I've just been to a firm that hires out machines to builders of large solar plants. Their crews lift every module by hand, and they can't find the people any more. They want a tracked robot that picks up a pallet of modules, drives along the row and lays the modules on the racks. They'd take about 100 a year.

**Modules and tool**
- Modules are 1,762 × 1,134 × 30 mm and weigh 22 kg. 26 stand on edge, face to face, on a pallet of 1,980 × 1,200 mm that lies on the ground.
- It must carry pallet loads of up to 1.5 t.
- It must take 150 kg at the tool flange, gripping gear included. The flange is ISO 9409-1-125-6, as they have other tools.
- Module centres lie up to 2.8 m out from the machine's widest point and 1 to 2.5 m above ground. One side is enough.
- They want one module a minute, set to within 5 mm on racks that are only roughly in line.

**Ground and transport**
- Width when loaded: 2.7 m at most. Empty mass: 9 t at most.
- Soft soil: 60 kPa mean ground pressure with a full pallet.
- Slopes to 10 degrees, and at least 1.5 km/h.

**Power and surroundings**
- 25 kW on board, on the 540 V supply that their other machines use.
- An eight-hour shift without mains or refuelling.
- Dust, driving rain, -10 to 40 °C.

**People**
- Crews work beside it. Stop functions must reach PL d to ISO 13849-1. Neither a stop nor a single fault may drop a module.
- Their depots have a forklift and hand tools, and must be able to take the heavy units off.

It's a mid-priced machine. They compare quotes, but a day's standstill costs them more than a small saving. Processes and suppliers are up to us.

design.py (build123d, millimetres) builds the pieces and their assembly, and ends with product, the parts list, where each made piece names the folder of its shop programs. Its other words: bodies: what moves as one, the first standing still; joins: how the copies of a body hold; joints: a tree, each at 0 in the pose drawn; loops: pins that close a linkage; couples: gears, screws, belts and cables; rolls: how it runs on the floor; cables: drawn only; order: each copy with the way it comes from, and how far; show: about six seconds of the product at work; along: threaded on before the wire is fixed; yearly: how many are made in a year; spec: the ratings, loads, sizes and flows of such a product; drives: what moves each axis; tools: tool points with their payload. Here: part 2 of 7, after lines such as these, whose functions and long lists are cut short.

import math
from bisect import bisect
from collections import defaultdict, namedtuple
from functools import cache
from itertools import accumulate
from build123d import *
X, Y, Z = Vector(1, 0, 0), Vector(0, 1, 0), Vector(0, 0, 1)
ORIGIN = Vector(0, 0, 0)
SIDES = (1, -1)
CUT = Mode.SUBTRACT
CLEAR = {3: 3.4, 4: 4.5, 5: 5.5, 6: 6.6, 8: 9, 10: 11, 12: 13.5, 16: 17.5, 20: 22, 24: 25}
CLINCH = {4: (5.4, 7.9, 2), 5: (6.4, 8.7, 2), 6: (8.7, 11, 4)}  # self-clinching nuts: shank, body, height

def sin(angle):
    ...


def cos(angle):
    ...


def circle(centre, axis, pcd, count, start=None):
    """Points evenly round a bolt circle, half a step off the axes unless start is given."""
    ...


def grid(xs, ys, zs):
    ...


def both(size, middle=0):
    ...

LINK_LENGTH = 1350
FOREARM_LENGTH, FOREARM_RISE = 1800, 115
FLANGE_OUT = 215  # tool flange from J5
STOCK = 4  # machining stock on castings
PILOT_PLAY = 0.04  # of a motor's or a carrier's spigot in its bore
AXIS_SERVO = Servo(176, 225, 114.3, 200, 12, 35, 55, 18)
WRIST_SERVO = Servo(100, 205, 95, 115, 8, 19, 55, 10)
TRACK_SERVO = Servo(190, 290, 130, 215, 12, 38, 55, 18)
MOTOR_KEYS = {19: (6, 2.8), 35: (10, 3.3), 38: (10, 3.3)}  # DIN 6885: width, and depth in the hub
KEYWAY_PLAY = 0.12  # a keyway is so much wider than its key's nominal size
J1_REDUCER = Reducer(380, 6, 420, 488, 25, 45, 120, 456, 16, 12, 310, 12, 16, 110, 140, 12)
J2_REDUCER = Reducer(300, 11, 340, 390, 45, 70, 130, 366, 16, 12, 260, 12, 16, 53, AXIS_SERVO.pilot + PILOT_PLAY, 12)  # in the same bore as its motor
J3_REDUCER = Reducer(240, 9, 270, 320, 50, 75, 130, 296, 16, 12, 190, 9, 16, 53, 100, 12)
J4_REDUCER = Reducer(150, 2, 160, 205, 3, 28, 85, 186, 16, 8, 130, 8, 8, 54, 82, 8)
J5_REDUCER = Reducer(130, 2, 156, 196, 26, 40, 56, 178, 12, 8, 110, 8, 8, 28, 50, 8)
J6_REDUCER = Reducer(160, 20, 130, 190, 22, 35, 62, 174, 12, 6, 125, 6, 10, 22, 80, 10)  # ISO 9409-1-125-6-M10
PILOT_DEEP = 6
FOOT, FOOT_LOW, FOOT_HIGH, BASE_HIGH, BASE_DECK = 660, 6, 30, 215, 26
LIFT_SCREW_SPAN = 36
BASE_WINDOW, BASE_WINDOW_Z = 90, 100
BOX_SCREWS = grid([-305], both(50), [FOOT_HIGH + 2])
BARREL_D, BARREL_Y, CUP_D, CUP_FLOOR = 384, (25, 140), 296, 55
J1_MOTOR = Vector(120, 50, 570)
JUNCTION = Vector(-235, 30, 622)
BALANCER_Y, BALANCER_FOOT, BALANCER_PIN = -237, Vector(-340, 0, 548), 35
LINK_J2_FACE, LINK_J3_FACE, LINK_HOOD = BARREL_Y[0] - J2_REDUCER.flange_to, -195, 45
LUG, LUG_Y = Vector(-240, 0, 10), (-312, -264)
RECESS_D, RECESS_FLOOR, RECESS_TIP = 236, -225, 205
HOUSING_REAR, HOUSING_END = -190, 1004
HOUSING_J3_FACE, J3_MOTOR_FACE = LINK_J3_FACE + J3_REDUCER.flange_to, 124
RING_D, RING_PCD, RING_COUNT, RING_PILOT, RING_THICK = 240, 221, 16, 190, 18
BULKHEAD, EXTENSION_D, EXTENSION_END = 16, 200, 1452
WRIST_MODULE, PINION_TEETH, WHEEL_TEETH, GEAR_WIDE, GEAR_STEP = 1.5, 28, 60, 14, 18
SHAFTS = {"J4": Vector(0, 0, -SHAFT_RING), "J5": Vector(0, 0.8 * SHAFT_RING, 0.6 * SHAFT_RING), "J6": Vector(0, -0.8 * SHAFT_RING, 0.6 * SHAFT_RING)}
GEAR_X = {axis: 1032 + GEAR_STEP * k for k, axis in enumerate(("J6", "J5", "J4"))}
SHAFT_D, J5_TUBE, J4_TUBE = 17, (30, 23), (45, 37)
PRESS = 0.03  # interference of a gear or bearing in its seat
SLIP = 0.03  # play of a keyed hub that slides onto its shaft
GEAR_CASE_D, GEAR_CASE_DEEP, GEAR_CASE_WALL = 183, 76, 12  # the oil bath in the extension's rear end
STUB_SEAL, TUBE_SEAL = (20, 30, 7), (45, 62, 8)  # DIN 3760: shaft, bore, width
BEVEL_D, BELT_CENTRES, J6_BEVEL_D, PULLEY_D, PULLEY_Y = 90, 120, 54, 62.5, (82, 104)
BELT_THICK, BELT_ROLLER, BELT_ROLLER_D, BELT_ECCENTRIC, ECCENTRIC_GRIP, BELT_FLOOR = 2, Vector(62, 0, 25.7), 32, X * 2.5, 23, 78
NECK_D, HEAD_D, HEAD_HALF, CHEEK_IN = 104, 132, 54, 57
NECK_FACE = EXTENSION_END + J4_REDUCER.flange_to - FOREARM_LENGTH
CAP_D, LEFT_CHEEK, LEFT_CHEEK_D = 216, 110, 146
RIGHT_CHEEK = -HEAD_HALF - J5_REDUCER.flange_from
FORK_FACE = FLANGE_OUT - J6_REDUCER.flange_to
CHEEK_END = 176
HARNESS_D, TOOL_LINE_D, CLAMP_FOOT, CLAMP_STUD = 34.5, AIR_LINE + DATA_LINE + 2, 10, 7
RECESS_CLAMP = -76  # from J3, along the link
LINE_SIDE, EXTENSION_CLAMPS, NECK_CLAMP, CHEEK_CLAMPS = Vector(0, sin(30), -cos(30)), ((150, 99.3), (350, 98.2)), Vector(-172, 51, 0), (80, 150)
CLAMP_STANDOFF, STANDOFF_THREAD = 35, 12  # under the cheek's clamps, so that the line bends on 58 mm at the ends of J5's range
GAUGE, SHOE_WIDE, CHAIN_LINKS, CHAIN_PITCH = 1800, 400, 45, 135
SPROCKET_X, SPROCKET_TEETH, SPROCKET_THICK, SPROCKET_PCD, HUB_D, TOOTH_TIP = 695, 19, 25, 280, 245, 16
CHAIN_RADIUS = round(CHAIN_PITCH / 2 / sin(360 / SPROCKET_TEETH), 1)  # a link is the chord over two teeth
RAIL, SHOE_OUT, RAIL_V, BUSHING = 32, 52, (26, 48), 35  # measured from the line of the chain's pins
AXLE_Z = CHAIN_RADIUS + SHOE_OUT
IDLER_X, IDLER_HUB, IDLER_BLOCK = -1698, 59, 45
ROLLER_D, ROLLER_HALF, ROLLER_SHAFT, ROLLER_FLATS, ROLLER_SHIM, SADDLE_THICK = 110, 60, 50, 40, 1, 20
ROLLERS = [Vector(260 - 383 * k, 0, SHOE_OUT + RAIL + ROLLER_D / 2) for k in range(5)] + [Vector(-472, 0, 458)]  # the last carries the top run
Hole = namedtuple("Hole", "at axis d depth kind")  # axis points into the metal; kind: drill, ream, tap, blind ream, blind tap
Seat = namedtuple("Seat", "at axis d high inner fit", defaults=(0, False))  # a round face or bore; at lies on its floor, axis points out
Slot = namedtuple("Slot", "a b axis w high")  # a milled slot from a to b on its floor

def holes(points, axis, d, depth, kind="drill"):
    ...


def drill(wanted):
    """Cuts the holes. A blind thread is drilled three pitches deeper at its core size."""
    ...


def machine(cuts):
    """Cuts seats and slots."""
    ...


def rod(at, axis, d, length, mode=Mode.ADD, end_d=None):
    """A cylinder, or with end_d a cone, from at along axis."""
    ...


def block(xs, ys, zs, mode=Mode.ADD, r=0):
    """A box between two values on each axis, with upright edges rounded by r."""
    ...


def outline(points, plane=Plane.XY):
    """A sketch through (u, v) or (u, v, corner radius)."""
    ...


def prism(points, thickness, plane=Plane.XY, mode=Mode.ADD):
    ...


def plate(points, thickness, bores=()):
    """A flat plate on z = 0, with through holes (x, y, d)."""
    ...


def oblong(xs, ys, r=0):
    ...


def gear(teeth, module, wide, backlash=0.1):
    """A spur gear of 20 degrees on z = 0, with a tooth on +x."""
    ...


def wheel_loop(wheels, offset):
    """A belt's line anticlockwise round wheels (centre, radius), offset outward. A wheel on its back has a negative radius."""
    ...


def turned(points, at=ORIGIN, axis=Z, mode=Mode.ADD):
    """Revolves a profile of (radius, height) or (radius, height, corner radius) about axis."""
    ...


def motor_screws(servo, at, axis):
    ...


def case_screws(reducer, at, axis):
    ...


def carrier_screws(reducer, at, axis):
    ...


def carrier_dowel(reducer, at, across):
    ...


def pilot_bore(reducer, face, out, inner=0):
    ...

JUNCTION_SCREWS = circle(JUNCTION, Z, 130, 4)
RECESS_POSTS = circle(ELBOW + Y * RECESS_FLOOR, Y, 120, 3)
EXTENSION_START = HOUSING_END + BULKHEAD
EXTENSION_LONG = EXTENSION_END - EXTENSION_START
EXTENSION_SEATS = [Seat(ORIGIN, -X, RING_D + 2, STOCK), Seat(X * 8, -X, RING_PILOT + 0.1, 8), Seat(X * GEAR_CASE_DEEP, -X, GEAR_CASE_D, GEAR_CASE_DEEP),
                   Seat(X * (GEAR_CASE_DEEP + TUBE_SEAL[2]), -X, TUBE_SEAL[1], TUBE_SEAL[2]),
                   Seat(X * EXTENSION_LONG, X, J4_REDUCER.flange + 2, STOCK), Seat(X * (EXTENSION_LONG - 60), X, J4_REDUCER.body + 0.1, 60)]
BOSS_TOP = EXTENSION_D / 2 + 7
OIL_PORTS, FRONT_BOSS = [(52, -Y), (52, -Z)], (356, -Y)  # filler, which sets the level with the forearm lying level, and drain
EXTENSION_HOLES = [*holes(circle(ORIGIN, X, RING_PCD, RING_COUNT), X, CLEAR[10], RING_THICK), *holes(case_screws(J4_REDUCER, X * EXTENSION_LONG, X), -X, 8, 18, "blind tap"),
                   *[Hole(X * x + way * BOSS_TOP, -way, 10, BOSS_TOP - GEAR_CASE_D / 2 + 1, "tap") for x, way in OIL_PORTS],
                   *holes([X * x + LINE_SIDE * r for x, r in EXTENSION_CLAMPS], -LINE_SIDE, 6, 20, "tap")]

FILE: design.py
@cache
def extension_skin():
    with BuildPart() as skin:
        turned([(0, -STOCK), (RING_D / 2, -STOCK), (RING_D / 2, RING_THICK), (EXTENSION_D / 2, RING_THICK, 2), (EXTENSION_D / 2 - 2, EXTENSION_LONG - 60),
                (J4_REDUCER.flange / 2, EXTENSION_LONG - 40), (J4_REDUCER.flange / 2, EXTENSION_LONG + STOCK), (0, EXTENSION_LONG + STOCK)], ORIGIN, X)
        for x, way in (*OIL_PORTS, FRONT_BOSS):
            rod(X * x + way * BOSS_TOP, -way, 22, 12, end_d=25)
    return skin.part


@cache
def extension_room():
    with BuildPart() as room:
        bore = J4_REDUCER.body / 2 - STOCK
        near, far = GEAR_CASE_DEEP - 3, GEAR_CASE_DEEP + GEAR_CASE_WALL
        turned([(0, -12), (89, -12), (89, near, 3), (27, near), (27, far), (89, far, 5), (87, EXTENSION_LONG - 110), (bore, EXTENSION_LONG - 70), (bore, EXTENSION_LONG + 12), (0, EXTENSION_LONG + 12)], ORIGIN, X)
    return room.part


def make_extension():
    with BuildPart() as extension:
        add(extension_skin())
        add(extension_room(), mode=CUT)
        machine(EXTENSION_SEATS)
        drill(EXTENSION_HOLES)
    return extension.part


NECK_LIP = 14
NECK_CUTS = [Seat(X * NECK_FACE, -X, 156, STOCK + 1, 50), Seat(Y * -HEAD_HALF, -Y, HEAD_D + 8, STOCK + 1), Seat(Y * HEAD_HALF, Y, HEAD_D + 8, STOCK + 1, 70),
             Seat(Y * -38, Y, BEVEL_D, HEAD_HALF + 38, 76, True), Seat(Y * -37, -Y, 30, HEAD_HALF - 37),
             pilot_bore(J4_REDUCER, X * NECK_FACE, -X, 60), pilot_bore(J5_REDUCER, Y * -HEAD_HALF, -Y)]
NECK_HOLES = [*holes(carrier_screws(J4_REDUCER, X * NECK_FACE, X), X, CLEAR[8], NECK_LIP + 1), *holes(carrier_screws(J5_REDUCER, Y * -HEAD_HALF, Y), Y, 8, 14, "blind tap"),
              *holes([carrier_dowel(J4_REDUCER, X * NECK_FACE, Z)], X, J4_REDUCER.dowel, NECK_LIP, "ream"), *holes([carrier_dowel(J5_REDUCER, Y * -HEAD_HALF, X)], Y, J5_REDUCER.dowel, 11, "blind ream"),
              *holes([NECK_CLAMP], -Y, 6, 14, "tap")]


@cache
def neck_skin():
    with BuildPart() as skin:
        turned([(0, NECK_FACE - STOCK), (75, NECK_FACE - STOCK), (75, NECK_FACE + NECK_LIP), (NECK_D / 2 + 3, NECK_FACE + NECK_LIP, 2), (NECK_D / 2, NECK_FACE + 60), (NECK_D / 2 - 3, -20), (0, -20)], ORIGIN, X)
        turned([(0, -HEAD_HALF - STOCK), (HEAD_D / 2, -HEAD_HALF - STOCK), (HEAD_D / 2, HEAD_HALF + STOCK), (0, HEAD_HALF + STOCK)], ORIGIN, Y)
    return skin.part


@cache
def neck_room():
    with BuildPart() as room:
        turned([(0, NECK_FACE - 10), (38, NECK_FACE - 10), (38, -110), (26, -70), (26, 0), (0, 0)], ORIGIN, X)
        rod(Y * -34, Y, BEVEL_D - 2 * STOCK, 34 + HEAD_HALF + 8)
    return room.part


def make_wrist_neck():
    with BuildPart() as neck:
        add(neck_skin())
        add(neck_room(), mode=CUT)
        machine(NECK_CUTS)
        drill(NECK_HOLES)
    return neck.part


J6_BEVEL = X * BELT_CENTRES
BELT_SCREW = BELT_ROLLER + BELT_ECCENTRIC + Y * BELT_FLOOR
BELT_COVER_SCREWS = [Vector(x, LEFT_CHEEK, z * s) for x, z in ((-34, 56), (92, 53)) for s in SIDES]
WRIST_FORK_CUTS = [Seat(Y * RIGHT_CHEEK, -Y, CAP_D + 4, 20), Seat(Y * (2 - CHEEK_IN), -Y, J5_REDUCER.body + 0.1, 2 - CHEEK_IN - RIGHT_CHEEK, 0, True),
                   Slot(Y * LEFT_CHEEK, J6_BEVEL + Y * LEFT_CHEEK, Y, LEFT_CHEEK_D + 8, STOCK + 1), Slot(Y * BELT_FLOOR, J6_BEVEL + Y * BELT_FLOOR, Y, 88, LEFT_CHEEK - BELT_FLOOR),
                   Seat(BELT_SCREW, Y, BELT_ROLLER_D + 9, LEFT_CHEEK - BELT_FLOOR),
                   Seat(Y * 60, Y, 115 - PRESS, LEFT_CHEEK - 60, 0, True), Seat(Y * (CHEEK_IN - 2), Y, 108, 8), Seat(J6_BEVEL + Y * -24, Y, J6_BEVEL_D, 102, 0, True),
                   Seat(X * FORK_FACE, X, 200, STOCK + 1), Seat(X * (FLANGE_OUT - J6_REDUCER.length - 1), X, J6_REDUCER.body + 0.1, J6_REDUCER.length - J6_REDUCER.flange_to + 1, 0, True)]
WRIST_FORK_HOLES = [*holes(case_screws(J5_REDUCER, Y * RIGHT_CHEEK, Y), Y, 8, 15, "blind tap"), *holes(BELT_COVER_SCREWS, -Y, 5, 10, "blind tap"), *holes([BELT_SCREW], -Y, 8, 14, "blind tap"),
                    *holes(case_screws(J6_REDUCER, X * FORK_FACE, X), -X, 6, 14, "blind tap"), *holes([X * (FLANGE_OUT - J6_REDUCER.length - 1)], -X, 20, 12)]


def cheek(d, foot, y0, y1, plane=None):
    """A cheek of the wrist fork: a disc round J5 that runs out to the J6 barrel."""
    with BuildSketch(plane or Plane.XZ.offset(-max(y0, y1)), mode=Mode.PRIVATE) as shape:
        with BuildLine():
            CenterArc((0, 0), d / 2, 80, 200)
            Polyline((d / 2 * cos(280), d / 2 * sin(280)), (CHEEK_END, -foot), (CHEEK_END, foot), (d / 2 * cos(80), d / 2 * sin(80)))
        make_face()
    extrude(shape.sketch, abs(y1 - y0), dir=Z if plane else -Y)


@cache
def wrist_fork_skin():
    with BuildPart() as skin:
        turned([(0, 92), (46, 92), (J6_REDUCER.flange / 2, 126), (J6_REDUCER.flange / 2, FORK_FACE + STOCK), (0, FORK_FACE + STOCK)], ORIGIN, X)
        rod(J6_BEVEL + Y * -31, Y, J6_BEVEL_D + 14, CHEEK_IN + 33)
        cheek(CAP_D - 2, 44, -CHEEK_IN, RIGHT_CHEEK - STOCK)
        cheek(LEFT_CHEEK_D, 50, CHEEK_IN, LEFT_CHEEK + STOCK)
    return skin.part


@cache
def wrist_fork_room():
    """The bores and the belt's pocket as cast."""
    with BuildPart() as room:
        rod(Y * (RIGHT_CHEEK - 10), Y, J5_REDUCER.body - 2 * STOCK, -RIGHT_CHEEK - CHEEK_IN + 12)
        rod(Y * (CHEEK_IN - 2), Y, 100, LEFT_CHEEK - CHEEK_IN + 12)
        with BuildSketch(Plane(J6_BEVEL / 2 + Y * 82, x_dir=X, z_dir=Y)):
            SlotCenterToCenter(BELT_CENTRES, 72)
        extrude(amount=LEFT_CHEEK - 72)
        rod(J6_BEVEL + Y * -20, Y, J6_BEVEL_D - 2 * STOCK, 110)
        rod(X * (FLANGE_OUT - J6_REDUCER.length + 3), X, J6_REDUCER.body - 2 * STOCK, 40)
    return room.part


def make_wrist_fork():
    with BuildPart() as fork:
        add(wrist_fork_skin())
        add(wrist_fork_room(), mode=CUT)
        machine(WRIST_FORK_CUTS)
        drill(WRIST_FORK_HOLES)
    return fork.part


# ---------------------------------------------------------------- wrist drive, covers and fittings of the arm

GEARS_END = GEAR_X["J4"] + GEAR_WIDE
DRIVE_SHAFT_X = (HOUSING_REAR + 18, GEARS_END - 0.5)
BEARING_X, BEARING_WIDE = EXTENSION_START - 4, 10
RETAINER_X = BEARING_X + BEARING_WIDE
# Each coaxial shaft lies between a thrust face behind its gear and the floor of the keyed hub that slides onto its front end.
# Its float takes up the tolerance of the saw and of the wrist's stack, and the aluminium extension's shrinking in frost
END_FLOAT, LEAD_IN = 0.9, 1
COAX_X = {"J6": (BEARING_X, FOREARM_LENGTH - 20 - END_FLOAT), "J5": (GEAR_X["J5"], FOREARM_LENGTH - 23 - END_FLOAT), "J4": (GEAR_X["J4"], NECK_FACE + FOREARM_LENGTH - 62 - END_FLOAT)}
COAX_D = {"J6": (SHAFT_D, 0), "J5": J5_TUBE, "J4": J4_TUBE}
NEEDLE_SEAT, NEEDLE_STEP = 17, 0.4  # the seat for a drawn-cup needle bearing and its seal, ground into the tube's bore
KEYWAY = {"J6": (5, 3), "J5": (6, 5), "J4": (8, 6)}  # wide, deep
KEYWAY_LONG = {"J6": 24, "J5": 18, "J4": 18}  # J6's key enters 6 mm before J5's, so that each shaft is turned into line by itself
BULKHEAD_PROFILE = [(0, -6), (RING_PILOT / 2 - 1, -6), (RING_PILOT / 2, -5), (RING_PILOT / 2, 0), (RING_D / 2 - 0.5, 0), (RING_D / 2, 0.5), (RING_D / 2, BULKHEAD - 0.5), (RING_D / 2 - 0.5, BULKHEAD),
                    (RING_PILOT / 2, BULKHEAD), (RING_PILOT / 2, BULKHEAD + 5), (RING_PILOT / 2 - 1, BULKHEAD + 6), (0, BULKHEAD + 6)]
BULKHEAD_BORES = [Vector(p.Y, p.Z, BEARING_X - HOUSING_END) for p in (ORIGIN, *SHAFTS.values())]
BULKHEAD_CUTS = [Seat(BULKHEAD_BORES[0], Z, 35.02, BEARING_WIDE, 0, True),  # a blind G7 seat for the 6003 bearing that slides in with the J6 shaft; K7 seats for the other three
                 *[Seat(p, Z, 34.99, BEARING_WIDE, 0, True) for p in BULKHEAD_BORES[1:]], Seat(BULKHEAD_BORES[0] - Z * 2, Z, 29, 2),
                 *[Seat(p - Z * 18.5, Z, STUB_SEAL[1], 18.5, 0, True) for p in BULKHEAD_BORES[1:]]]
RETAINER_SCREWS, RETAINER_THICK = [Vector(-p.Y, -p.Z) for p in SHAFTS.values()], 3
BULKHEAD_HOLES = [*holes(circle(Z * BULKHEAD, Z, RING_PCD, RING_COUNT), -Z, CLEAR[10], BULKHEAD), *holes([p + Z * (RETAINER_X - HOUSING_END) for p in RETAINER_SCREWS], -Z, 5, 11, "blind tap")]


def make_bearing_plate():
    with BuildPart() as bulkhead:
        turned(BULKHEAD_PROFILE)
        machine(BULKHEAD_CUTS)
        drill(BULKHEAD_HOLES)
    return bulkhead.part


def make_bearing_retainer():
    """Shuts the outer rings of the three pinions' bearings into their seats, and lets the J6 shaft's bearing through."""
    with BuildPart() as retainer:
        rod(ORIGIN, Z, GEAR_CASE_D - 1, RETAINER_THICK)
        drill(holes([(p.X, p.Y) for p in BULKHEAD_BORES[1:]], Z, 30, RETAINER_THICK) + holes([ORIGIN], Z, 37, RETAINER_THICK) + holes(RETAINER_SCREWS, Z, CLEAR[5], RETAINER_THICK))
    return retainer.part


def keyway(servo, zs):
    wide, deep = MOTOR_KEYS[servo.shaft]
    block((0, servo.shaft / 2 + deep), both((wide + KEYWAY_PLAY) / 2), zs, CUT)


# A drive shaft is a tube welded between a keyed hub and a stub, which its ground ends centre. It whirls at 5,000 rpm, and runs at 3,660 at most.
DRIVE_TUBE, SPIGOT, SPIGOT_SEAT, DRIVE_HUB_LONG = (45, 2), 10, 41.3, 40
SPIGOT_R, COLLAR_R = (SPIGOT_SEAT - PILOT_PLAY) / 2, DRIVE_TUBE[0] / 2
DRIVE_TUBE_X = (DRIVE_SHAFT_X[0] + DRIVE_HUB_LONG - SPIGOT, HOUSING_END - 24)
JOURNAL = (BEARING_X - DRIVE_TUBE_X[1] + SPIGOT, DRIVE_SHAFT_X[1] - DRIVE_TUBE_X[1] + SPIGOT)
HUB_BORE = WRIST_SERVO.shaft / 2 + 0.02  # slides on the keyed shaft, so that a motor comes off with its four screws
DRIVE_HUB_PROFILE = [(HUB_BORE, DRIVE_HUB_LONG), (SPIGOT_R - 0.5, DRIVE_HUB_LONG), (SPIGOT_R, DRIVE_HUB_LONG - 0.5), (SPIGOT_R, DRIVE_HUB_LONG - SPIGOT), (COLLAR_R, DRIVE_HUB_LONG - SPIGOT), (COLLAR_R, 0),
                     (HUB_BORE + 1, 0), (HUB_BORE, 1)]
DRIVE_STUB_PROFILE = [(0, JOURNAL[1]), (SHAFT_D / 2 - 1, JOURNAL[1]), (SHAFT_D / 2, JOURNAL[1] - 1), (SHAFT_D / 2, JOURNAL[0]), (STUB_SEAL[0] / 2, JOURNAL[0]), (STUB_SEAL[0] / 2, SPIGOT + 14), (COLLAR_R, SPIGOT + 6), (COLLAR_R, SPIGOT),
                      (SPIGOT_R, SPIGOT), (SPIGOT_R, 0.5), (SPIGOT_R - 0.5, 0), (0, 0)]
STUB_THREAD = Hole(Z * JOURNAL[1], -Z, 6, 13, "blind tap")


def make_drive_shaft():
    long = DRIVE_TUBE_X[1] - DRIVE_TUBE_X[0]
    with BuildPart() as tube:
        turned(oblong((COLLAR_R - DRIVE_TUBE[1], COLLAR_R), (0, long)))
        rod(ORIGIN, Z, SPIGOT_SEAT, SPIGOT + 1, CUT)
        rod(Z * long, -Z, SPIGOT_SEAT, SPIGOT + 1, CUT)
    return tube.part


def make_drive_hub():
    with BuildPart() as hub:
        turned(DRIVE_HUB_PROFILE)
        keyway(WRIST_SERVO, (0, DRIVE_HUB_LONG))
    return hub.part


def make_drive_stub():
    with BuildPart() as stub:
        turned(DRIVE_STUB_PROFILE)
        drill([STUB_THREAD])
    return stub.part


def coax_keyway(axis):
    long, (wide, deep) = COAX_X[axis][1] - COAX_X[axis][0], KEYWAY[axis]
    floor = COAX_D[axis][0] / 2 - deep
    return Slot((floor, 0, long - KEYWAY_LONG[axis]), (floor, 0, long + 6), X, wide + KEYWAY_PLAY, deep)


def coaxial_shaft(axis):
    with BuildPart() as shaft:
        (outer, inner), long = COAX_D[axis], COAX_X[axis][1] - COAX_X[axis][0]
        turned([(0, 0), (outer / 2, 0), (outer / 2, long - LEAD_IN), (outer / 2 - LEAD_IN, long), (0, long)])
        if inner:
            rod(ORIGIN, Z, inner - NEEDLE_STEP, long, CUT)
            rod(ORIGIN, Z, inner, NEEDLE_SEAT, CUT)
        machine([coax_keyway(axis)])
    return shaft.part


def make_j4_shaft():
    return coaxial_shaft("J4")


def make_j5_shaft():
    return coaxial_shaft("J5")


def make_j6_shaft():
    return coaxial_shaft("J6")


def tight(shaft):
    """The bore that is shrunk on a shaft."""
    return shaft - max(PRESS, shaft / 1000)


def wrist_gear(teeth, shaft):
    with BuildPart() as wheel:
        gear(teeth, WRIST_MODULE, GEAR_WIDE)
        turned([(0, 0), (shaft / 2 + 0.5, 0), (tight(shaft) / 2, 0.5), (tight(shaft) / 2, GEAR_WIDE - 0.5), (shaft / 2 + 0.5, GEAR_WIDE), (0, GEAR_WIDE)], mode=CUT)
    return wheel.part


def make_wrist_pinion():
    return wrist_gear(PINION_TEETH, SHAFT_D)


def make_j4_gear():
    return wrist_gear(WHEEL_TEETH, J4_TUBE[0])


def make_j5_gear():
    return wrist_gear(WHEEL_TEETH, J5_TUBE[0])


def make_j6_gear():
    return wrist_gear(WHEEL_TEETH, SHAFT_D)


CAP_BORE = J5_REDUCER.flange / 2 + 0.1
CAP_HOLES = [Hole(p + Z * 7, -p.normalized(), 6, 11, "tap") for p in circle(ORIGIN, Z, CAP_D, 3)]  # their screws reach 2 mm into pockets in the reducer's flange
CAP_SEAL, CAP_SEAL_Z = (152, 2.5), 28  # O-ring on the reducer's end, inside its bolt circle: squeezed 18% in a groove filled to 73%
CAP_LAND = J5_REDUCER.body / 2 + 0.05
CAP_PROFILE = [(CAP_BORE + 1, 0), (CAP_D / 2, 0), (CAP_D / 2, 33, 18), (50, 48, 200), (0, 48), (0, 38), (66, 38), (CAP_LAND, 33.5), (CAP_LAND, 25), (CAP_LAND + 0.8, 23), (CAP_BORE, 23), (CAP_BORE, 1)]
CAP_PORT = Hole(Z * 48, -Z, 16, 10, "tap")  # for the grease of J5


def make_wrist_cap():
    with BuildPart() as cap:
        turned(CAP_PROFILE)
        drill([*CAP_HOLES, CAP_PORT])
    return cap.part


def make_belt_cover():
    with BuildPart() as cover:
        cheek(LEFT_CHEEK_D, 50, 0, 3, Plane.XY)
        drill(holes([(p.X, p.Z, 3) for p in BELT_COVER_SCREWS], -Z, CLEAR[5], 3))
        drill(holes(grid(CHEEK_CLAMPS, [0], [3]), -Z, CLINCH[6][0], 3))
        drill(holes([(7 - LEFT_CHEEK_D / 2, 0, 3)], -Z, 4, 3))  # J5's zero mark, which then stands in line with the neck's clamp
    return cover.part


def make_recess_cover():
    with BuildPart() as cover:
        rod(ORIGIN, Z, RECESS_D - 12, 2)
        drill(holes([(p.X, p.Z - LINK_LENGTH, 2) for p in RECESS_POSTS], -Z, CLEAR[6], 2) + holes([(0, RECESS_CLAMP, 2)], -Z, CLINCH[6][0], 2))
    return cover.part


BALANCER_PIN_LONG, BALANCER_PIN_HEAD, BALANCER_PIN_FIT = 98.5, 8, BALANCER_PIN + 0.02  # ground to m6
BALANCER_PIN_PROFILE = [(0, -BALANCER_PIN_HEAD), (26, -BALANCER_PIN_HEAD), (27, 1 - BALANCER_PIN_HEAD), (27, 0), (BALANCER_PIN_FIT / 2, 0), (BALANCER_PIN_FIT / 2, BALANCER_PIN_LONG - 2),
                        (BALANCER_PIN / 2 - 0.5, BALANCER_PIN_LONG), (0, BALANCER_PIN_LONG)]


def make_balancer_pin():
    """Nothing runs on it: a screw through it keeps it in, and clamps the bearing's inner ring between two spacers."""
    with BuildPart() as pin:
        turned(BALANCER_PIN_PROFILE)
        drill(holes([Z * BALANCER_PIN_LONG], -Z, CLEAR[10], BALANCER_PIN_LONG + BALANCER_PIN_HEAD))
    return pin.part


LIFT_FOOT, LIFT_FRAME, LIFT_FRAME_Y = 20, 15, 45
LIFT_HOLES = holes(grid(both(LIFT_SCREW_SPAN / 2), [0], [LIFT_FOOT]), -Z, CLEAR[12], LIFT_FOOT)


def make_lifting_foot():
    with BuildPart() as foot:
        plate(oblong(both(42), (-40, LIFT_FRAME_Y + 10), 10), LIFT_FOOT)
        drill(LIFT_HOLES)
    return foot.part


def make_lifting_bracket():
    """A pocket for a fork lift's tine, on each corner of the arm's foot."""
    half = [(35, LIFT_FOOT), (35, 40, 8), (66, 40, 18), (66, 72, 8), (102, 72, 12), (102, 192, 12)]
    with BuildPart() as bracket:
        plate([*half, *((-p[0], *p[1:]) for p in half[::-1])], LIFT_FRAME)
        prism(oblong(both(80), (94, 170), 8), LIFT_FRAME, mode=CUT)
    return bracket.part


# ---------------------------------------------------------------- bought drive units


def octagon(across):
    return [(across / 2 / cos(22.5) * cos(22.5 + 45 * k), across / 2 / cos(22.5) * sin(22.5 + 45 * k)) for k in range(8)]


def servo_stator(s):
    """The flange's face lies on z = 0 and the shaft points down."""
    with BuildPart() as stator:
        block(both(s.flange / 2), both(s.flange / 2), (0, s.lip), r=s.flange / 9)
        prism(octagon(s.flange - 1), 0.66 * s.length)
        rod(Z * -3, Z, s.pilot, 3)
        block((0, 0.66 * s.flange), both(0.14 * s.flange), (0.4 * s.length, 0.62 * s.length), r=3)  # power socket
        rod(Z * -3, Z, s.shaft + 0.1, s.length, CUT)
        rod(Z * 0.1 * s.length, Z, 0.55 * s.flange + 1, 0.5 * s.length, CUT)
        drill(holes(motor_screws(s, Z * s.lip, Z), -Z, CLEAR[s.screw], s.lip))
    return stator.part


def servo_rotor(s):
    with BuildPart() as rotor:
        rod(Z * -s.shaft_length, Z, s.shaft, s.shaft_length + 0.92 * s.length)
        wide, deep = MOTOR_KEYS[s.shaft]
        rod(Z * -s.shaft_length, Z, s.shaft + 0.01, s.shaft_length - 5)  # k6
        block((0, s.shaft / 2 + deep - 0.3), both(wide / 2 - 0.02), (3 - s.shaft_length, -22))  # key
        rod(Z * (0.1 * s.length + 0.1), Z, 0.55 * s.flange, 0.5 * s.length - 0.2)
        rod(Z * 0.72 * s.length, Z, 0.7 * s.flange, 6)  # brake disc
        rod(Z * 0.88 * s.length, Z, 0.4 * s.flange, 2)  # encoder disc
    return rotor.part


def servo_brake(s):
    with BuildPart() as brake:
        prism(octagon(s.flange - 3), 0.18 * s.length, Plane.XY.offset(0.66 * s.length))
        rod(ORIGIN, Z, s.shaft + 1, s.length, CUT)
        rod(Z * (0.72 * s.length - 0.3), Z, 0.7 * s.flange + 2, 6.6, CUT)
    return brake.part


def servo_encoder(s):
    with BuildPart() as encoder:
        turned([(0, 0.84 * s.length), (0.42 * s.flange, 0.84 * s.length), (0.4 * s.flange, s.length, 6), (0, s.length)])
        block((0, 0.52 * s.flange), both(11), (0.87 * s.length, 0.98 * s.length), r=3)  # signal socket
        rod(ORIGIN, Z, 0.5 * s.flange, 0.95 * s.length, CUT)
    return encoder.part


def make_axis_motor_stator():
    return servo_stator(AXIS_SERVO)


SHAFT_THREAD = Hole(Z * -AXIS_SERVO.shaft_length, Z, 12, 28, "bought tap")  # centre hole DIN 332 DS M12


def make_axis_motor_rotor():
    with BuildPart() as rotor:
        add(servo_rotor(AXIS_SERVO))
        drill([SHAFT_THREAD])
    return rotor.part


def make_axis_motor_brake():
    return servo_brake(AXIS_SERVO)


def make_axis_motor_encoder():
    return servo_encoder(AXIS_SERVO)


def make_wrist_motor_stator():
    return servo_stator(WRIST_SERVO)


def make_wrist_motor_rotor():
    return servo_rotor(WRIST_SERVO)


def make_wrist_motor_brake():
    return servo_brake(WRIST_SERVO)


def make_wrist_motor_encoder():
    return servo_encoder(WRIST_SERVO)


def make_track_motor_stator():
    return servo_stator(TRACK_SERVO)


def make_track_motor_rotor():
    return servo_rotor(TRACK_SERVO)


def make_track_motor_brake():
    return servo_brake(TRACK_SERVO)


def make_track_motor_encoder():
    return servo_encoder(TRACK_SERVO)


def race(r, play):
    """The line between carrier and case: a main bearing at each end, and the ring of pins between them."""
    wide, narrow, a, b = r.body / 2 - 8 + play, r.body / 2 - 13 + play, r.face + 20 + play, r.length - 10 - play
    return [(wide, r.face + 10 * play), (wide, a), (narrow, a), (narrow, b), (wide, b), (wide, r.length)]


def zero_mark(d, zs):
    """A notch in a rim. Those of case and carrier meet at the axis's zero, where its absolute encoder is set."""
    block((d / 2 - 1, d / 2 + 1), both(0.5), zs, CUT)


def case_body(r):
    front = [(r.body / 2, r.flange_from), (r.body / 2, r.face + 1)] if r.flange_from > r.face + 1 else []
    turned([*race(r, 0.1), (r.body / 2 - 1, r.length), (r.body / 2, r.length - 1), (r.body / 2, r.flange_to), (r.flange / 2, r.flange_to), (r.flange / 2, r.flange_from), *front])
    drill(holes(case_screws(r, Z * r.flange_from, Z), Z, CLEAR[r.screw], r.flange_to - r.flange_from))
    zero_mark(r.flange, (r.flange_from, r.flange_to))
    for side in SIDES:  # flush plugs, to fill and to drain
        for d, deep in ((10, 1), (5, 4)):
            rod((0, r.flange / 2 * side, (r.flange_from + r.flange_to) / 2), Y * -side, d, deep, CUT)


def end_cover(r, *middle):
    """Closes the grease room on the input side. middle: the profile further in, from outside round to inside, over the reducer's end."""
    rim = r.body / 2
    turned([(rim - 7, 0.1), (rim - 7, -1), (rim - 2, -1), (rim - 2, 1.8), *middle], Z * r.length)


def reducer_case(r):
    with BuildPart() as case:
        case_body(r)
    return case.part


def carrier_threads(r):
    return holes(carrier_screws(r, ORIGIN, Z), Z, r.out_screw, min(2 * r.out_screw, r.face - 2) if r is J6_REDUCER else 2 * r.out_screw, "bought tap")


def carrier_body(r):
    turned([(r.bore / 2, 0), (r.carrier / 2, 0), (r.carrier / 2, r.face), *race(r, 0), (r.bore / 2, r.length)])
    drill(holes([carrier_dowel(r, ORIGIN, X)], Z, r.dowel, r.dowel + 1))
    zero_mark(r.carrier, (0, r.face))


def carrier_spigot(r, bore):
    outer, high = (r.pilot - PILOT_PLAY) / 2, PILOT_DEEP - 1
    turned([(bore / 2, -high), (outer - 1, -high), (outer, 1 - high), (outer, 1), (bore / 2, 1)])


def reducer_carrier(r, bore):
    """bore: of the spigot, which holds a lip seal where a shaft passes."""
    with BuildPart() as carrier:
        carrier_body(r)
        carrier_spigot(r, bore)
        drill(carrier_threads(r))
    return carrier.part


J1_PINION_D, J1_TUBE, J1_GEAR_ROOM = 44, 118, (157, 33)
INPUT_NECK, INPUT_HUB, INPUT_PINION = 34, 52, 50  # J2's and J3's pinions are smaller than the land of their seal
INPUT_REACH = dict(j2=CUP_FLOOR - BARREL_Y[0] + J2_REDUCER.length - 1, j3=J3_MOTOR_FACE - LINK_J3_FACE - 40)  # from the motor's flange to the pinion's tip
DRAW_SCREW, DRAW_GRIP = dict(j2=110, j3=220), 20  # the length of the screw through each pinion, and of its thread in the motor's shaft
# J1's pinion meshes on one side, so it runs in two 6207 bearings of its own: 1,680 N at the teeth, 26 mm below the first, give that one 2.5 kN of its 27.
# The motor takes no side load, and lifts off with its half of a plug-in jaw coupling
PINION_BEARING, PINION_SEAL = (35, 72, 17), (35, 52, 7)  # bore, outside, width
PINION_BEARINGS_Z, PINION_TOWER, PINION_TOWER_D = (33, 88), 118, 88  # from the reducer's end
COUPLING_D, COUPLING_HUB, COUPLING_GAP, COUPLING_JAWS = 65, 35, 20, 4
J1_PINION = Vector(J1_MOTOR.X, J1_MOTOR.Y, BASE_HIGH + J1_REDUCER.length)
COUPLING_Z = J1_MOTOR.Z - AXIS_SERVO.shaft_length - COUPLING_GAP - J1_PINION.Z

def make_j1_reducer_case():
    """Its cover holds pinion and centre gear in the reducer's grease, with a tower for the pinion's bearings and a lip seal on the centre tube."""
    (wide, high), tube = J1_GEAR_ROOM, J1_TUBE / 2 + 0.05
    shaft, seat, shoulder, seal = J1_PINION - Z * BASE_HIGH, PINION_BEARING[1] / 2, PINION_BEARINGS_Z[1] + PINION_BEARING[2], PINION_SEAL[1] / 2
    low = PINION_BEARINGS_Z[0] + PINION_BEARING[2]
    with BuildPart() as case:
        case_body(J1_REDUCER)
        end_cover(J1_REDUCER, (202, 1.8), (202, 12), (wide + 12, 12), (wide + 10, high + 8), (tube + 14, high + 8), (tube + 14, high + 12), (tube, high + 12), (tube, high), (wide, high), (wide, 0.1))
        rod(shaft + Z * high, Z, PINION_TOWER_D, PINION_TOWER - high)
        turned([(0, high), (seat, high), (seat, low), (seat - 3, low), (seat - 3, PINION_BEARINGS_Z[1]), (seat, PINION_BEARINGS_Z[1]), (seat, shoulder), (seat - 3, shoulder), (seal, shoulder + 4),
                (seal, PINION_TOWER), (0, PINION_TOWER)], shaft, mode=CUT)
    return case.part


def make_j1_reducer_carrier():
    with BuildPart() as carrier:
        carrier_body(J1_REDUCER)
        carrier_spigot(J1_REDUCER, J1_REDUCER.bore)
        rod(Z * J1_REDUCER.length, Z, 2 * math.hypot(J1_MOTOR.X, J1_MOTOR.Y) - J1_PINION_D - 1, 28)  # centre gear
        rod(Z * J1_REDUCER.length, Z, J1_TUBE, J1_GEAR_ROOM[1] + 14)  # centre tube, which parts the cables from the gears
        rod(ORIGIN, Z, J1_REDUCER.bore, 200, CUT)
        drill(carrier_threads(J1_REDUCER))
    return carrier.part


def draw_seat(axis):
    """Where the head of an input gear's screw bears."""
    return SHAFT_THREAD.at - Z * (DRAW_SCREW[axis] - DRAW_GRIP)


def input_gear(axis, seal=None):
    """An input gear in its motor's coordinates. It slides onto the keyed shaft, and a screw through it, its head bedded in sealant, draws it against the shaft's end.
    So no force passes the motor's bearings, and it goes in and out with the motor. seal: how far from the motor the reducer's lip seal runs, if not on the hub."""
    servo, reach = AXIS_SERVO, INPUT_REACH[axis]
    hub, neck, land, tip, bore = servo.shaft_length + 12, INPUT_NECK / 2, INPUT_HUB / 2, INPUT_PINION / 2, (servo.shaft + PILOT_PLAY) / 2
    collar = [(neck, -seal - 30), (land, -seal - 12), (land, 12 - seal), (neck, 30 - seal)] if seal else []
    with BuildPart() as shaft:
        turned([(0, -reach), (tip - 1, -reach), (tip, 1 - reach), (tip, 28 - reach), (neck, 30 - reach), *collar, (neck, -hub - 18), (land, -hub), (land, -6), (bore + LEAD_IN, -6),
                (bore, -6 - LEAD_IN), (bore, -servo.shaft_length), (0, -servo.shaft_length)])
        keyway(servo, (-servo.shaft_length, -6))
        rod(ORIGIN, -Z, CLEAR[SHAFT_THREAD.d], reach, CUT)
        rod(draw_seat(axis), -Z, CAP_HEAD[SHAFT_THREAD.d] + 2, reach, CUT)
    return shaft.part


def make_j1_input_gear():
    """The pinion shaft, with the sleeve between its bearings and the coupling's key."""
    r, sleeve, (wide, deep) = PINION_BEARING[0] / 2 + 0.005, (PINION_BEARINGS_Z[0] + PINION_BEARING[2], PINION_BEARINGS_Z[1]), MOTOR_KEYS[PINION_BEARING[0]]
    with BuildPart() as shaft:
        turned([(0, 1), (J1_PINION_D / 2, 1), (J1_PINION_D / 2, PINION_BEARINGS_Z[0]), (r, PINION_BEARINGS_Z[0]), (r, sleeve[0]), (J1_PINION_D / 2, sleeve[0]), (J1_PINION_D / 2, sleeve[1]), (r, sleeve[1]),
                (r, COUPLING_Z - 1), (r - 1, COUPLING_Z), (0, COUPLING_Z)])
        block((0, r + deep - 0.3), both(wide / 2 - 0.02), (COUPLING_Z - COUPLING_HUB + 2, COUPLING_Z - 3))
    return shaft.part


def make_pinion_bearing_inner():
    return ring(PINION_BEARING[0], 48, PINION_BEARING[2])


def make_pinion_bearing_outer():
    return ring(48.1, *PINION_BEARING[1:])


def make_pinion_seal():
    return lip_seal(*PINION_SEAL)


def coupling_jaws(count, high, mode=Mode.ADD):
    """Jaws on z = 0, the first on +x."""
    with BuildSketch(mode=Mode.PRIVATE) as jaws:
        with PolarLocations(0, count):
            add(outline([(19, -4), (COUPLING_D, -17), (COUPLING_D, 17), (19, 4)]))
        Circle(COUPLING_D / 2, mode=Mode.INTERSECT)
    extrude(jaws.sketch, high, dir=Z, mode=mode)


def make_coupling_hub():
    """Its jaws stand on z = 0."""
    bore = AXIS_SERVO.shaft / 2
    with BuildPart() as hub:
        turned([(bore, 0), (bore, 1 - COUPLING_HUB), (bore + 1, -COUPLING_HUB), (COUPLING_D / 2, -COUPLING_HUB), (COUPLING_D / 2, 0)])
        keyway(AXIS_SERVO, (-COUPLING_HUB, 0))
        coupling_jaws(COUPLING_JAWS, COUPLING_GAP - 2)
    return hub.part


def make_coupling_spider():
    with BuildPart() as spider:
        turned(oblong((14, COUPLING_D / 2), (0, COUPLING_GAP - 0.5)))
        coupling_jaws(2 * COUPLING_JAWS, COUPLING_GAP, mode=CUT)
    return spider.part


def make_j2_reducer_case():
    with BuildPart() as case:
        case_body(J2_REDUCER)
        end_cover(J2_REDUCER, (0, 1.8), (0, 0.1))
    return case.part


def make_j2_reducer_carrier():
    return reducer_carrier(J2_REDUCER, INPUT_HUB + 0.1)


def make_j2_input_gear():
    return input_gear("j2")


def make_j3_reducer_case():
    seal = INPUT_HUB / 2 + 0.05
    with BuildPart() as case:
        case_body(J3_REDUCER)
        end_cover(J3_REDUCER, (34, 1.8), (34, 10), (seal, 10), (seal, 0.1))
    return case.part


def make_j3_reducer_carrier():
    return reducer_carrier(J3_REDUCER, 0)


def make_j3_input_gear():
    return input_gear("j3", J3_MOTOR_FACE - LINK_J3_FACE - J3_REDUCER.length - 5)


def hub_key(axis, along, across, span):
    """The key in a hub that takes one of the coaxial shafts."""
    wide, deep = KEYWAY[axis]
    outer, inner = COAX_D[axis]
    prism(oblong((max(outer / 2 - deep + 0.2, inner / 2 + 0.8), outer / 2 + 1), both(wide / 2 - 0.02)), span[1] - span[0], Plane(along * span[0], x_dir=across, z_dir=along))


def hub_bore(axis, mouth, floor):
    """The profile of a hub's sliding bore, with its lead-in."""
    r = (COAX_D[axis][0] + SLIP) / 2
    return [(r + 1, mouth), (r, mouth - 1), (r, floor)]


def make_j4_reducer_case():
    return reducer_case(J4_REDUCER)


def make_j4_reducer_carrier():
    return reducer_carrier(J4_REDUCER, 62.1)


def make_j4_input_sleeve():
    with BuildPart() as sleeve:
        turned([(16, -4), (31, -4), (31, -0.2), (26.5, -0.2), (26.5, J4_REDUCER.length + 0.2), (31, J4_REDUCER.length + 0.2), (31, 100), *hub_bore("J4", 100, 62), (16, 62)])
        hub_key("J4", Z, X, (62, 78))
    return sleeve.part


def make_j5_reducer_case():
    r, groove = J5_REDUCER, J5_REDUCER.flange_from + CAP_SEAL_Z
    rim, end = r.body / 2, r.length + 2.5
    with BuildPart() as case:
        case_body(r)
        turned([(rim - 7, r.length - 1), (rim, r.length - 1), (rim, end - 0.5), (rim - 0.5, end), (rim - 7, end)])
        block(both(rim - 4), both(8), (r.length + 0.1, end))  # carries the input shaft's end
        turned(oblong((CAP_SEAL[0] / 2, rim + 1), both(1.65, groove)), mode=CUT)
        drill([Hole(h.at + Z * r.flange_from, h.axis, 6.2, 12, "drill") for h in CAP_HOLES])
    return case.part


def make_cap_o_ring():
    with BuildPart() as seal:
        Torus(sum(CAP_SEAL) / 2, CAP_SEAL[1] / 2)
    return seal.part


J5_GRIP = 48


def make_j5_reducer_carrier():
    with BuildPart() as carrier:
        carrier_body(J5_REDUCER)
        carrier_spigot(J5_REDUCER, J5_REDUCER.bore)
        drill(holes(carrier_screws(J5_REDUCER, ORIGIN, Z), Z, CLEAR[8], J5_REDUCER.length))
        drill(holes(carrier_screws(J5_REDUCER, Z * J5_REDUCER.length, Z), -Z, 14, J5_REDUCER.length - J5_GRIP))
    return carrier.part


def make_j5_input_gear():
    with BuildPart() as pinion:
        turned([(8 - PRESS / 2, 2), (13.5, 2), (13.5, 55), (0, 55), (0, 36), (8 - PRESS / 2, 36)])
    return pinion.part


def make_j6_reducer_case():
    return reducer_case(J6_REDUCER)


TOOL_DOWEL = carrier_dowel(J6_REDUCER, ORIGIN, X)


def make_tool_flange():
    """The J6 reducer's carrier; its face is ISO 9409-1-125-6-M10."""
    with BuildPart() as carrier:
        carrier_body(J6_REDUCER)
        rod(ORIGIN, Z, J6_REDUCER.bore + 2, 16)
        rod(ORIGIN, Z, J6_REDUCER.pilot, 8, CUT)
        drill(carrier_threads(J6_REDUCER))
    return carrier.part


def make_j6_input_gear():
    with BuildPart() as pinion:
        turned([(0, 20), (10.5, 20), (10.5, 58), (5, 58), (5, FLANGE_OUT - BELT_CENTRES - 12), (0, FLANGE_OUT - BELT_CENTRES - 12)])
    return pinion.part


J5_PINION_FACE, J5_PINION_BACK, BEVEL_PLAY = 19, 27, 0.1  # from the wrist's centre, and the play at each pinion's thrust face


def make_bevel_gearbox_housing():
    """Two mitre pairs, one inside the other, round the wrist's centre. J6's pinion thrusts on J5's and that on the housing, so the floating shafts don't set their mesh."""
    with BuildPart() as housing:
        turned([(0, -38), (BEVEL_D / 2 - 1, -38), (BEVEL_D / 2 + 0.035, -37), (BEVEL_D / 2 + 0.035, HEAD_HALF), (BEVEL_D / 2 + 0.005, HEAD_HALF), (BEVEL_D / 2 + 0.005, 73), (0, 73)], ORIGIN, Y)
        with BuildSketch(Plane.XZ):
            Circle(39)
            with Locations((-J5_PINION_BACK - BEVEL_PLAY, 0)):
                Rectangle(BEVEL_D, BEVEL_D, align=(Align.MAX, Align.CENTER), mode=CUT)
        extrude(amount=30, both=True, mode=CUT)
        rod(Y * -40, Y, 16.1, 120, CUT)
        rod(ORIGIN, -X, 40.1, 60, CUT)
    return housing.part


def make_j5_bevel_pinion():
    with BuildPart() as pinion:
        turned([(11.5, J5_PINION_FACE), (19, J5_PINION_FACE), (27, J5_PINION_BACK), (20, J5_PINION_BACK), (20, 40), *hub_bore("J5", 40, 23), (11.5, 23)], ORIGIN, -X)
        hub_key("J5", -X, Z, (23, 38))
    return pinion.part


def make_j5_bevel_wheel():
    with BuildPart() as wheel:
        turned([(0, 19.7), (19, 19.7), (27, 27.7), (8, 27.7), (8, HEAD_HALF + 36), (0, HEAD_HALF + 36)], ORIGIN, -Y)
    return wheel.part


def make_j6_bevel_pinion():
    collar = J5_PINION_FACE - BEVEL_PLAY
    with BuildPart() as pinion:
        turned([(0, 10), (10, 10), (17.5, 17.5), (15, 17.5), (15, collar), (11, collar), (11, 43), *hub_bore("J6", 43, 20), (0, 20)], ORIGIN, -X)
        hub_key("J6", -X, Z, (20, 41))
    return pinion.part


def make_j6_bevel_wheel():
    with BuildPart() as wheel:
        turned([(0, 10.7), (10, 10.7), (17.5, 18.2), (8, 18.2), (8, PULLEY_Y[1]), (0, PULLEY_Y[1])], ORIGIN, Y)
    return wheel.part


def make_angle_gearbox_housing():
    with BuildPart() as housing:
        turned([(0, -24), (J6_BEVEL_D / 2 - 1, -24), (J6_BEVEL_D / 2 + PRESS, -23), (J6_BEVEL_D / 2 + PRESS, 78), (0, 78)], ORIGIN, Y)
        rod(Y * -19, Y, J6_BEVEL_D - 3.6, 38, CUT)
        rod(ORIGIN, Y, 16.1, 80, CUT)
        rod(ORIGIN, X, 16.1, 30, CUT)
    return housing.part


def make_angle_gearbox_input():
    with BuildPart() as pinion:
        turned([(0, 10.7), (10, 10.7), (17.5, 18.2), (8, 18.2), (8, PULLEY_Y[1]), (0, PULLEY_Y[1])], ORIGIN, Y)
    return pinion.part


def make_angle_gearbox_output():
    with BuildPart() as wheel:
        turned([(0, 10), (10, 10), (17.5, 17.5), (8, 17.5), (8, 25), (5 - PRESS / 2, 25), (5 - PRESS / 2, 12), (0, 12)], ORIGIN, X)
    return wheel.part


def make_belt_pulley():
    wide, r = PULLEY_Y[1] - PULLEY_Y[0], PULLEY_D / 2
    with BuildPart() as pulley:
        turned([(8 - PRESS / 2, 0), (r + 3, 0), (r + 3, 0.8), (r, 0.8), (r, wide - 0.8), (r + 3, wide - 0.8), (r + 3, wide), (8 - PRESS / 2, wide)])
    return pulley.part


def belt_loop(offset):
    """The line round both pulleys and under the roller, offset outward from the pulleys' rims. Its y is the wrist's z."""
    return wheel_loop([(J6_BEVEL, PULLEY_D / 2), (Vector(BELT_ROLLER.X, BELT_ROLLER.Z), -BELT_ROLLER_D / 2 - BELT_THICK), (ORIGIN, PULLEY_D / 2)], offset)


def make_toothed_belt():
    with BuildPart() as belt:
        extrude(Face(belt_loop(BELT_THICK), [belt_loop(0)]), 20, dir=Z)
    return belt.part


def make_belt_eccentric():
    """It stands on the pocket's floor, is turned by its hexagon, and is clamped by its screw."""
    low, high = (y - BELT_FLOOR for y in PULLEY_Y)
    with BuildPart() as hub:
        turned([(0, 0), (12, 0), (12, low - 0.1), (10, low - 0.1), (10, high + 0.1), (0, high + 0.1)])
        hexagon(22, (high + 0.1, high + 4))
        rod(BELT_ECCENTRIC, Z, 8.2, high, CUT)
        rod(BELT_ECCENTRIC + Z * ECCENTRIC_GRIP, Z, 14, 10, CUT)
    return hub.part


def make_belt_roller():
    with BuildPart() as roller:
        turned(oblong((10.05, BELT_ROLLER_D / 2), [y - BELT_FLOOR for y in PULLEY_Y]))
    return roller.part


def ring(inner, outer, wide):
    with BuildPart() as part:
        turned(oblong((inner / 2, outer / 2), (0, wide)))
    return part.part


def make_shaft_bearing_inner():
    return ring(SHAFT_D - 0.01, 22.8, 10)


def make_shaft_bearing_outer():
    return ring(22.9, 35, 10)


def make_cheek_bearing_inner():
    return ring(BEVEL_D, 102, 13)


def make_cheek_bearing_outer():
    return ring(102.1, 115, 13)


def make_j5_needle_bearing():
    return ring(SHAFT_D + 0.04, J5_TUBE[1] + PRESS, 12)


def make_j4_needle_bearing():
    return ring(J5_TUBE[0] + 0.04, J4_TUBE[1] + PRESS, 12)


def lip_seal(shaft, bore, wide):
    """Its lip is drawn into the shaft, and its rim into the bore."""
    with BuildPart() as seal:
        turned([(shaft / 2 + 0.5, 0), (bore / 2 + 0.08, 0), (bore / 2 + 0.08, wide), (shaft / 2 + 0.5, wide), (shaft / 2 - 0.15, wide / 2)])
    return seal.part


def make_stub_seal():
    return lip_seal(*STUB_SEAL)


def make_tube_seal():
    return lip_seal(*TUBE_SEAL)


def make_j5_sealing_ring():
    return lip_seal(SHAFT_D, J5_TUBE[1], 3)


def make_j4_sealing_ring():
    return lip_seal(J5_TUBE[0], J4_TUBE[1], 4)


def make_gear_case_o_ring():
    with BuildPart() as seal:
        Torus(GEAR_CASE_D / 2 + 1.25, 1.25)
    return seal.part


def make_j5_thrust_bearing():
    return ring(SHAFT_D + 0.1, 30, GEAR_STEP - GEAR_WIDE - 0.05)


def make_j4_thrust_bearing():
    return ring(J5_TUBE[0] + 0.1, 47, GEAR_STEP - GEAR_WIDE - 0.05)


def make_bearing_spacer():
    return ring(SHAFT_D + 0.1, 22, GEAR_X["J6"] - RETAINER_X)


def make_pinion_spacer():
    return ring(SHAFT_D + 0.1, 22, GEAR_STEP)


def make_pinion_washer():
    return ring(6.4, 24, 3)


def make_oil_plug():
    return make_set_screw(10, 10)


def make_cap_plug():
    with BuildPart() as plug:
        turned([(0, -9), (CAP_PORT.d / 2, -9), (CAP_PORT.d / 2, 0), (14, 0), (14, 2, 1), (0, 2)])
        hexagon(8, (-4, 2), CUT)
    return plug.part


def line_clamp(d):
    """A hinged clamp on an M6 stud, for a line along x."""
    middle = Z * (CLAMP_FOOT + d / 2)
    with BuildPart() as clamp:
        turned([(0, -CLAMP_STUD), (3, -CLAMP_STUD), (3, 0), (6, 0), (6, CLAMP_FOOT - 1), (0, CLAMP_FOOT - 1)])
        rod(middle - X * 8, X, d + 10, 16)
        rod(middle - X * 8, X, d + 0.4, 16, CUT)
    return clamp.part


def make_harness_clamp():
    return line_clamp(HARNESS_D)


def make_tool_line_clamp():
    return line_clamp(TOOL_LINE_D)


def make_clamp_standoff():
    with BuildPart() as standoff:
        hexagon(13, (0, CLAMP_STANDOFF))
        rod(ORIGIN, -Z, 6, CLAMP_STUD)
        rod(Z * CLAMP_STANDOFF, -Z, 6, STANDOFF_THREAD, CUT)
    return standoff.part


def make_gauge_seat():
    """Takes the dial gauge with which J2's zero is set."""
    with BuildPart() as seat:
        rod(ORIGIN, -Z, 6, CLAMP_STUD)
        block(both(28), both(15), (0, 16), r=3)
    return seat.part


def make_cover_spacer():
    return ring(6.4, 14, 20)


def make_end_washer():
    return ring(10.5, 50, 4)


BALANCER_ROD, BALANCER_TUBE = 790, 740
# Each eye holds a sealed full-complement roller bearing, SL04 5007: 31 kN of its static 79, and about 2 N m of friction
EYE_BEARING, EYE_WIDE, EYE_SPACER = (BALANCER_PIN, 62, 36), 46, 6
LUG_SPACER = BALANCER_Y - EYE_BEARING[2] / 2 - LUG_Y[1]


def eye_bore(d):
    """The bearing's seat between its two snap rings, and a grease nipple on the eye of that diameter."""
    turned([(0, d / 2 - 2), (5.5, d / 2 - 2), (5.5, d / 2 + 4), (2.5, d / 2 + 4), (3.2, d / 2 + 12, 2), (0, d / 2 + 12)])
    rod(Y * (-EYE_WIDE / 2), Y, EYE_BEARING[1] - 4, EYE_WIDE, CUT)
    rod(Y * (-EYE_BEARING[2] / 2), Y, *EYE_BEARING[1:], CUT)


def make_eye_bearing_inner():
    return ring(BALANCER_PIN, 45, EYE_BEARING[2])


def make_eye_bearing_outer():
    return ring(45.1, *EYE_BEARING[1:])


def make_eye_spacer(long):
    return ring(BALANCER_PIN + 0.2, 44, long)


def make_balancer_cylinder():
    """Hydropneumatic: the oil side is joined to three gas accumulators."""
    with BuildPart() as cylinder:
        turned([(0, 44), (22, 44), (38, 56), (38, BALANCER_TUBE - 90), (42, BALANCER_TUBE - 90), (42, BALANCER_TUBE - 6), (30, BALANCER_TUBE), (0, BALANCER_TUBE)], ORIGIN, X)
        rod(Y * (-EYE_WIDE / 2), Y, 104, EYE_WIDE)
        rod(X * 565, X, 96, 60)
        rod(X * 595, -Z, 30, 72)  # filling valve
        hub = Vector(595, 0, 105)
        block(both(28, hub.X), both(28), (0, hub.Z))
        rod(hub + Y * -42, Y, 70, 84)
        for lean in (-68, 0, 68):
            turned([(0, 0), (16, 0), (16, 40), (61, 52, 40), (61, 198, 42), (13, 200), (13, 208), (18, 208), (18, 226), (0, 226)], hub, Vector(sin(lean), 0, cos(lean)))
        eye_bore(104)
        rod(X * 58, X, 60, BALANCER_TUBE - 98, CUT)
        rod(X * 58, X, 32.1, BALANCER_TUBE, CUT)
    return cylinder.part


def make_balancer_rod():
    with BuildPart() as piston:
        rod(Y * (-EYE_WIDE / 2), Y, 84, EYE_WIDE)
        rod(ORIGIN, -X, 32, BALANCER_ROD)
        rod(X * -BALANCER_ROD, X, 59.9, 40)
        eye_bore(84)
    return piston.part


def make_base_connection_box():
    with BuildPart() as box:
        top = BOX_SCREWS[0].Z
        block((-520, -340), both(135), (top, 300), r=10)
        block((-345, -290), both(68), (top, top + 4))
        block((-523, -520), both(122), (top + 20, 270))  # the plugs' plate
        for p in grid([-523], both(112), (top + 30, 260)):
            rod(p, -X, 10, 4)
        for y in (-80, 0, 80):
            rod((-520, y, 150), -X, 56, 36, end_d=44)
        for y, d, high in ((-60, 26, 30), (0, 16, 14), (60, 16, 14)):  # capped glands
            turned([(0, 0), (d / 2, 0), (d / 2, high, d / 3), (0, high)], Vector(-480, y, 300))
        block((-516, -344), both(131), (top + 4, 296), CUT, r=6)
        rod((-350, 0, BASE_WINDOW_Z), X, 80, 20, CUT)
        drill(holes([p + Z * 4 for p in BOX_SCREWS], -Z, CLEAR[8], 4))
    return box.part


def make_elbow_box():
    """Parts the arm's harness into the lines for the forearm's motors and the gripper."""
    with BuildPart() as box:
        block(both(42), (-85, 45), (0, 40), r=8)
        rod((0, -30, 40), Z, 44, 12, end_d=38)
        drill(holes(grid(both(24), [0], [40]), -Z, CLEAR[6], 40))
    return box.part


JUNCTION_X, JUNCTION_HALF, JUNCTION_Z, JUNCTION_WALL, JUNCTION_LID = (-190, 36), 85, (20, 82), 4, 18
JUNCTION_FEET = [p + Z * (JUNCTION_WALL + JUNCTION_Z[0] * (p.X < 0)) for p in (screw - JUNCTION for screw in JUNCTION_SCREWS)]  # the rear two lie inside, on pillars
JUNCTION_CORNERS = grid((JUNCTION_X[0] + 9, JUNCTION_X[1] - 9), both(JUNCTION_HALF - 9), [JUNCTION_Z[1]])
JUNCTION_THREADS = holes(JUNCTION_CORNERS, -Z, 5, 14, "bought tap")


def junction_shell(zs, room):
    block(JUNCTION_X, both(JUNCTION_HALF), zs, r=10)
    block((JUNCTION_X[0] + JUNCTION_WALL, JUNCTION_X[1] - JUNCTION_WALL), both(JUNCTION_HALF - JUNCTION_WALL), room, CUT, r=6)
    for p in JUNCTION_CORNERS:
        rod((p.X, p.Y, zs[0]), Z, 15, zs[1] - zs[0])


def make_junction_box():
    """Holds the encoder board of J1 and J2, and parts their motor cables. It is screwed down with the lid off."""
    floor = JUNCTION_Z[0] + JUNCTION_WALL
    with BuildPart() as box:
        junction_shell(JUNCTION_Z, (floor, JUNCTION_Z[1]))
        block(both(60), both(60), (0, JUNCTION_WALL), r=8)
        rod(ORIGIN, Z, 90, JUNCTION_Z[0])
        block((-150, 30), both(30), (16, JUNCTION_Z[0]), r=6)
        for p in JUNCTION_FEET:
            rod(p, -Z, 16, p.Z)
        rod(ORIGIN, Z, 62, floor, CUT)
        drill([Hole(p, -Z, CLEAR[6], p.Z, "drill") for p in JUNCTION_FEET] + JUNCTION_THREADS)
    return box.part


def make_junction_lid():
    """The gaskets in the grooves of its rim and of the box's foot are left out"""
    rim, top = JUNCTION_Z[1], JUNCTION_Z[1] + JUNCTION_LID
    with BuildPart() as lid:
        junction_shell((rim, top), (rim, top - JUNCTION_WALL))
        drill(holes(JUNCTION_CORNERS, Z, CLEAR[5], JUNCTION_LID) + holes([p + Z * JUNCTION_LID for p in JUNCTION_CORNERS], -Z, 10.5, JUNCTION_LID - 6))
    return lid.part


# ---------------------------------------------------------------- tracks

CHAIN_WHEELS = [(Vector(SPROCKET_X, AXLE_Z), CHAIN_RADIUS), (Vector(ROLLERS[-1].X, ROLLERS[-1].Z), ROLLER_D / 2 + RAIL), (Vector(IDLER_X, AXLE_Z), CHAIN_RADIUS)]


def chain_loop(offset):
    """The line round sprocket, carrier roller and idler, offset outward from the pins."""
    return wheel_loop(CHAIN_WHEELS, offset)


def track_shoe():
    """A triple-grouser shoe with its two links, x along the chain and y inward."""
    with BuildPart() as shoe:
        grousers = [p for x in (-50, 0, 50) for p in ((x - 8, -38), (x - 5, -SHOE_OUT), (x + 5, -SHOE_OUT), (x + 8, -38))]
        prism([(-62, -31), (-62, -38), *grousers, (62, -38), (62, -31)], SHOE_WIDE, Plane.XY.offset(-SHOE_WIDE / 2))
        for side in SIDES:
            block(both(44), (-32, -10), [v * side for v in RAIL_V])
        for p in grid(both(25), [-38], both(sum(RAIL_V) / 2)):
            rod(p, -Y, 18, 8)  # bolt heads
    return shoe.part


def chain_pins():
    """From the sprocket's lowest gap on, each one pitch from the last."""
    line = chain_loop(0)
    pins, run = [line.position_at(0)], 0
    while len(pins) < CHAIN_LINKS:
        for _ in range(5):
            run += (CHAIN_PITCH - (line.position_at(run) - pins[-1]).length) / line.length
        pins.append(line.position_at(run))
    return pins


def make_track_chain():
    """The links' rails are drawn as two closed bands"""
    pins, shoe = chain_pins(), track_shoe()
    links = [Location(Plane((a + b) / 2, x_dir=(b - a).normalized(), z_dir=Z)) for a, b in zip(pins, pins[1:] + pins[:1])]
    with BuildPart() as chain:
        band = Face(chain_loop(19), [chain_loop(-RAIL)])
        for v in (RAIL_V[0], -RAIL_V[1]):
            extrude(Pos(Z * v) * band, RAIL_V[1] - RAIL_V[0], dir=Z)
        add([Solid.make_cylinder(d / 2, 2 * v, Plane(p - Z * v)) for p in pins for d, v in ((BUSHING, RAIL_V[0]), (22, RAIL_V[1] + 2))] + [link * shoe for link in links])
        add([link * Solid.make_cylinder(11, 120, Plane((0, -2, -60))) for link in links], mode=CUT)
    return chain.part


SPROCKET_HOLES = holes(circle(Z * SPROCKET_THICK, Z, SPROCKET_PCD, 12), -Z, CLEAR[12], SPROCKET_THICK)
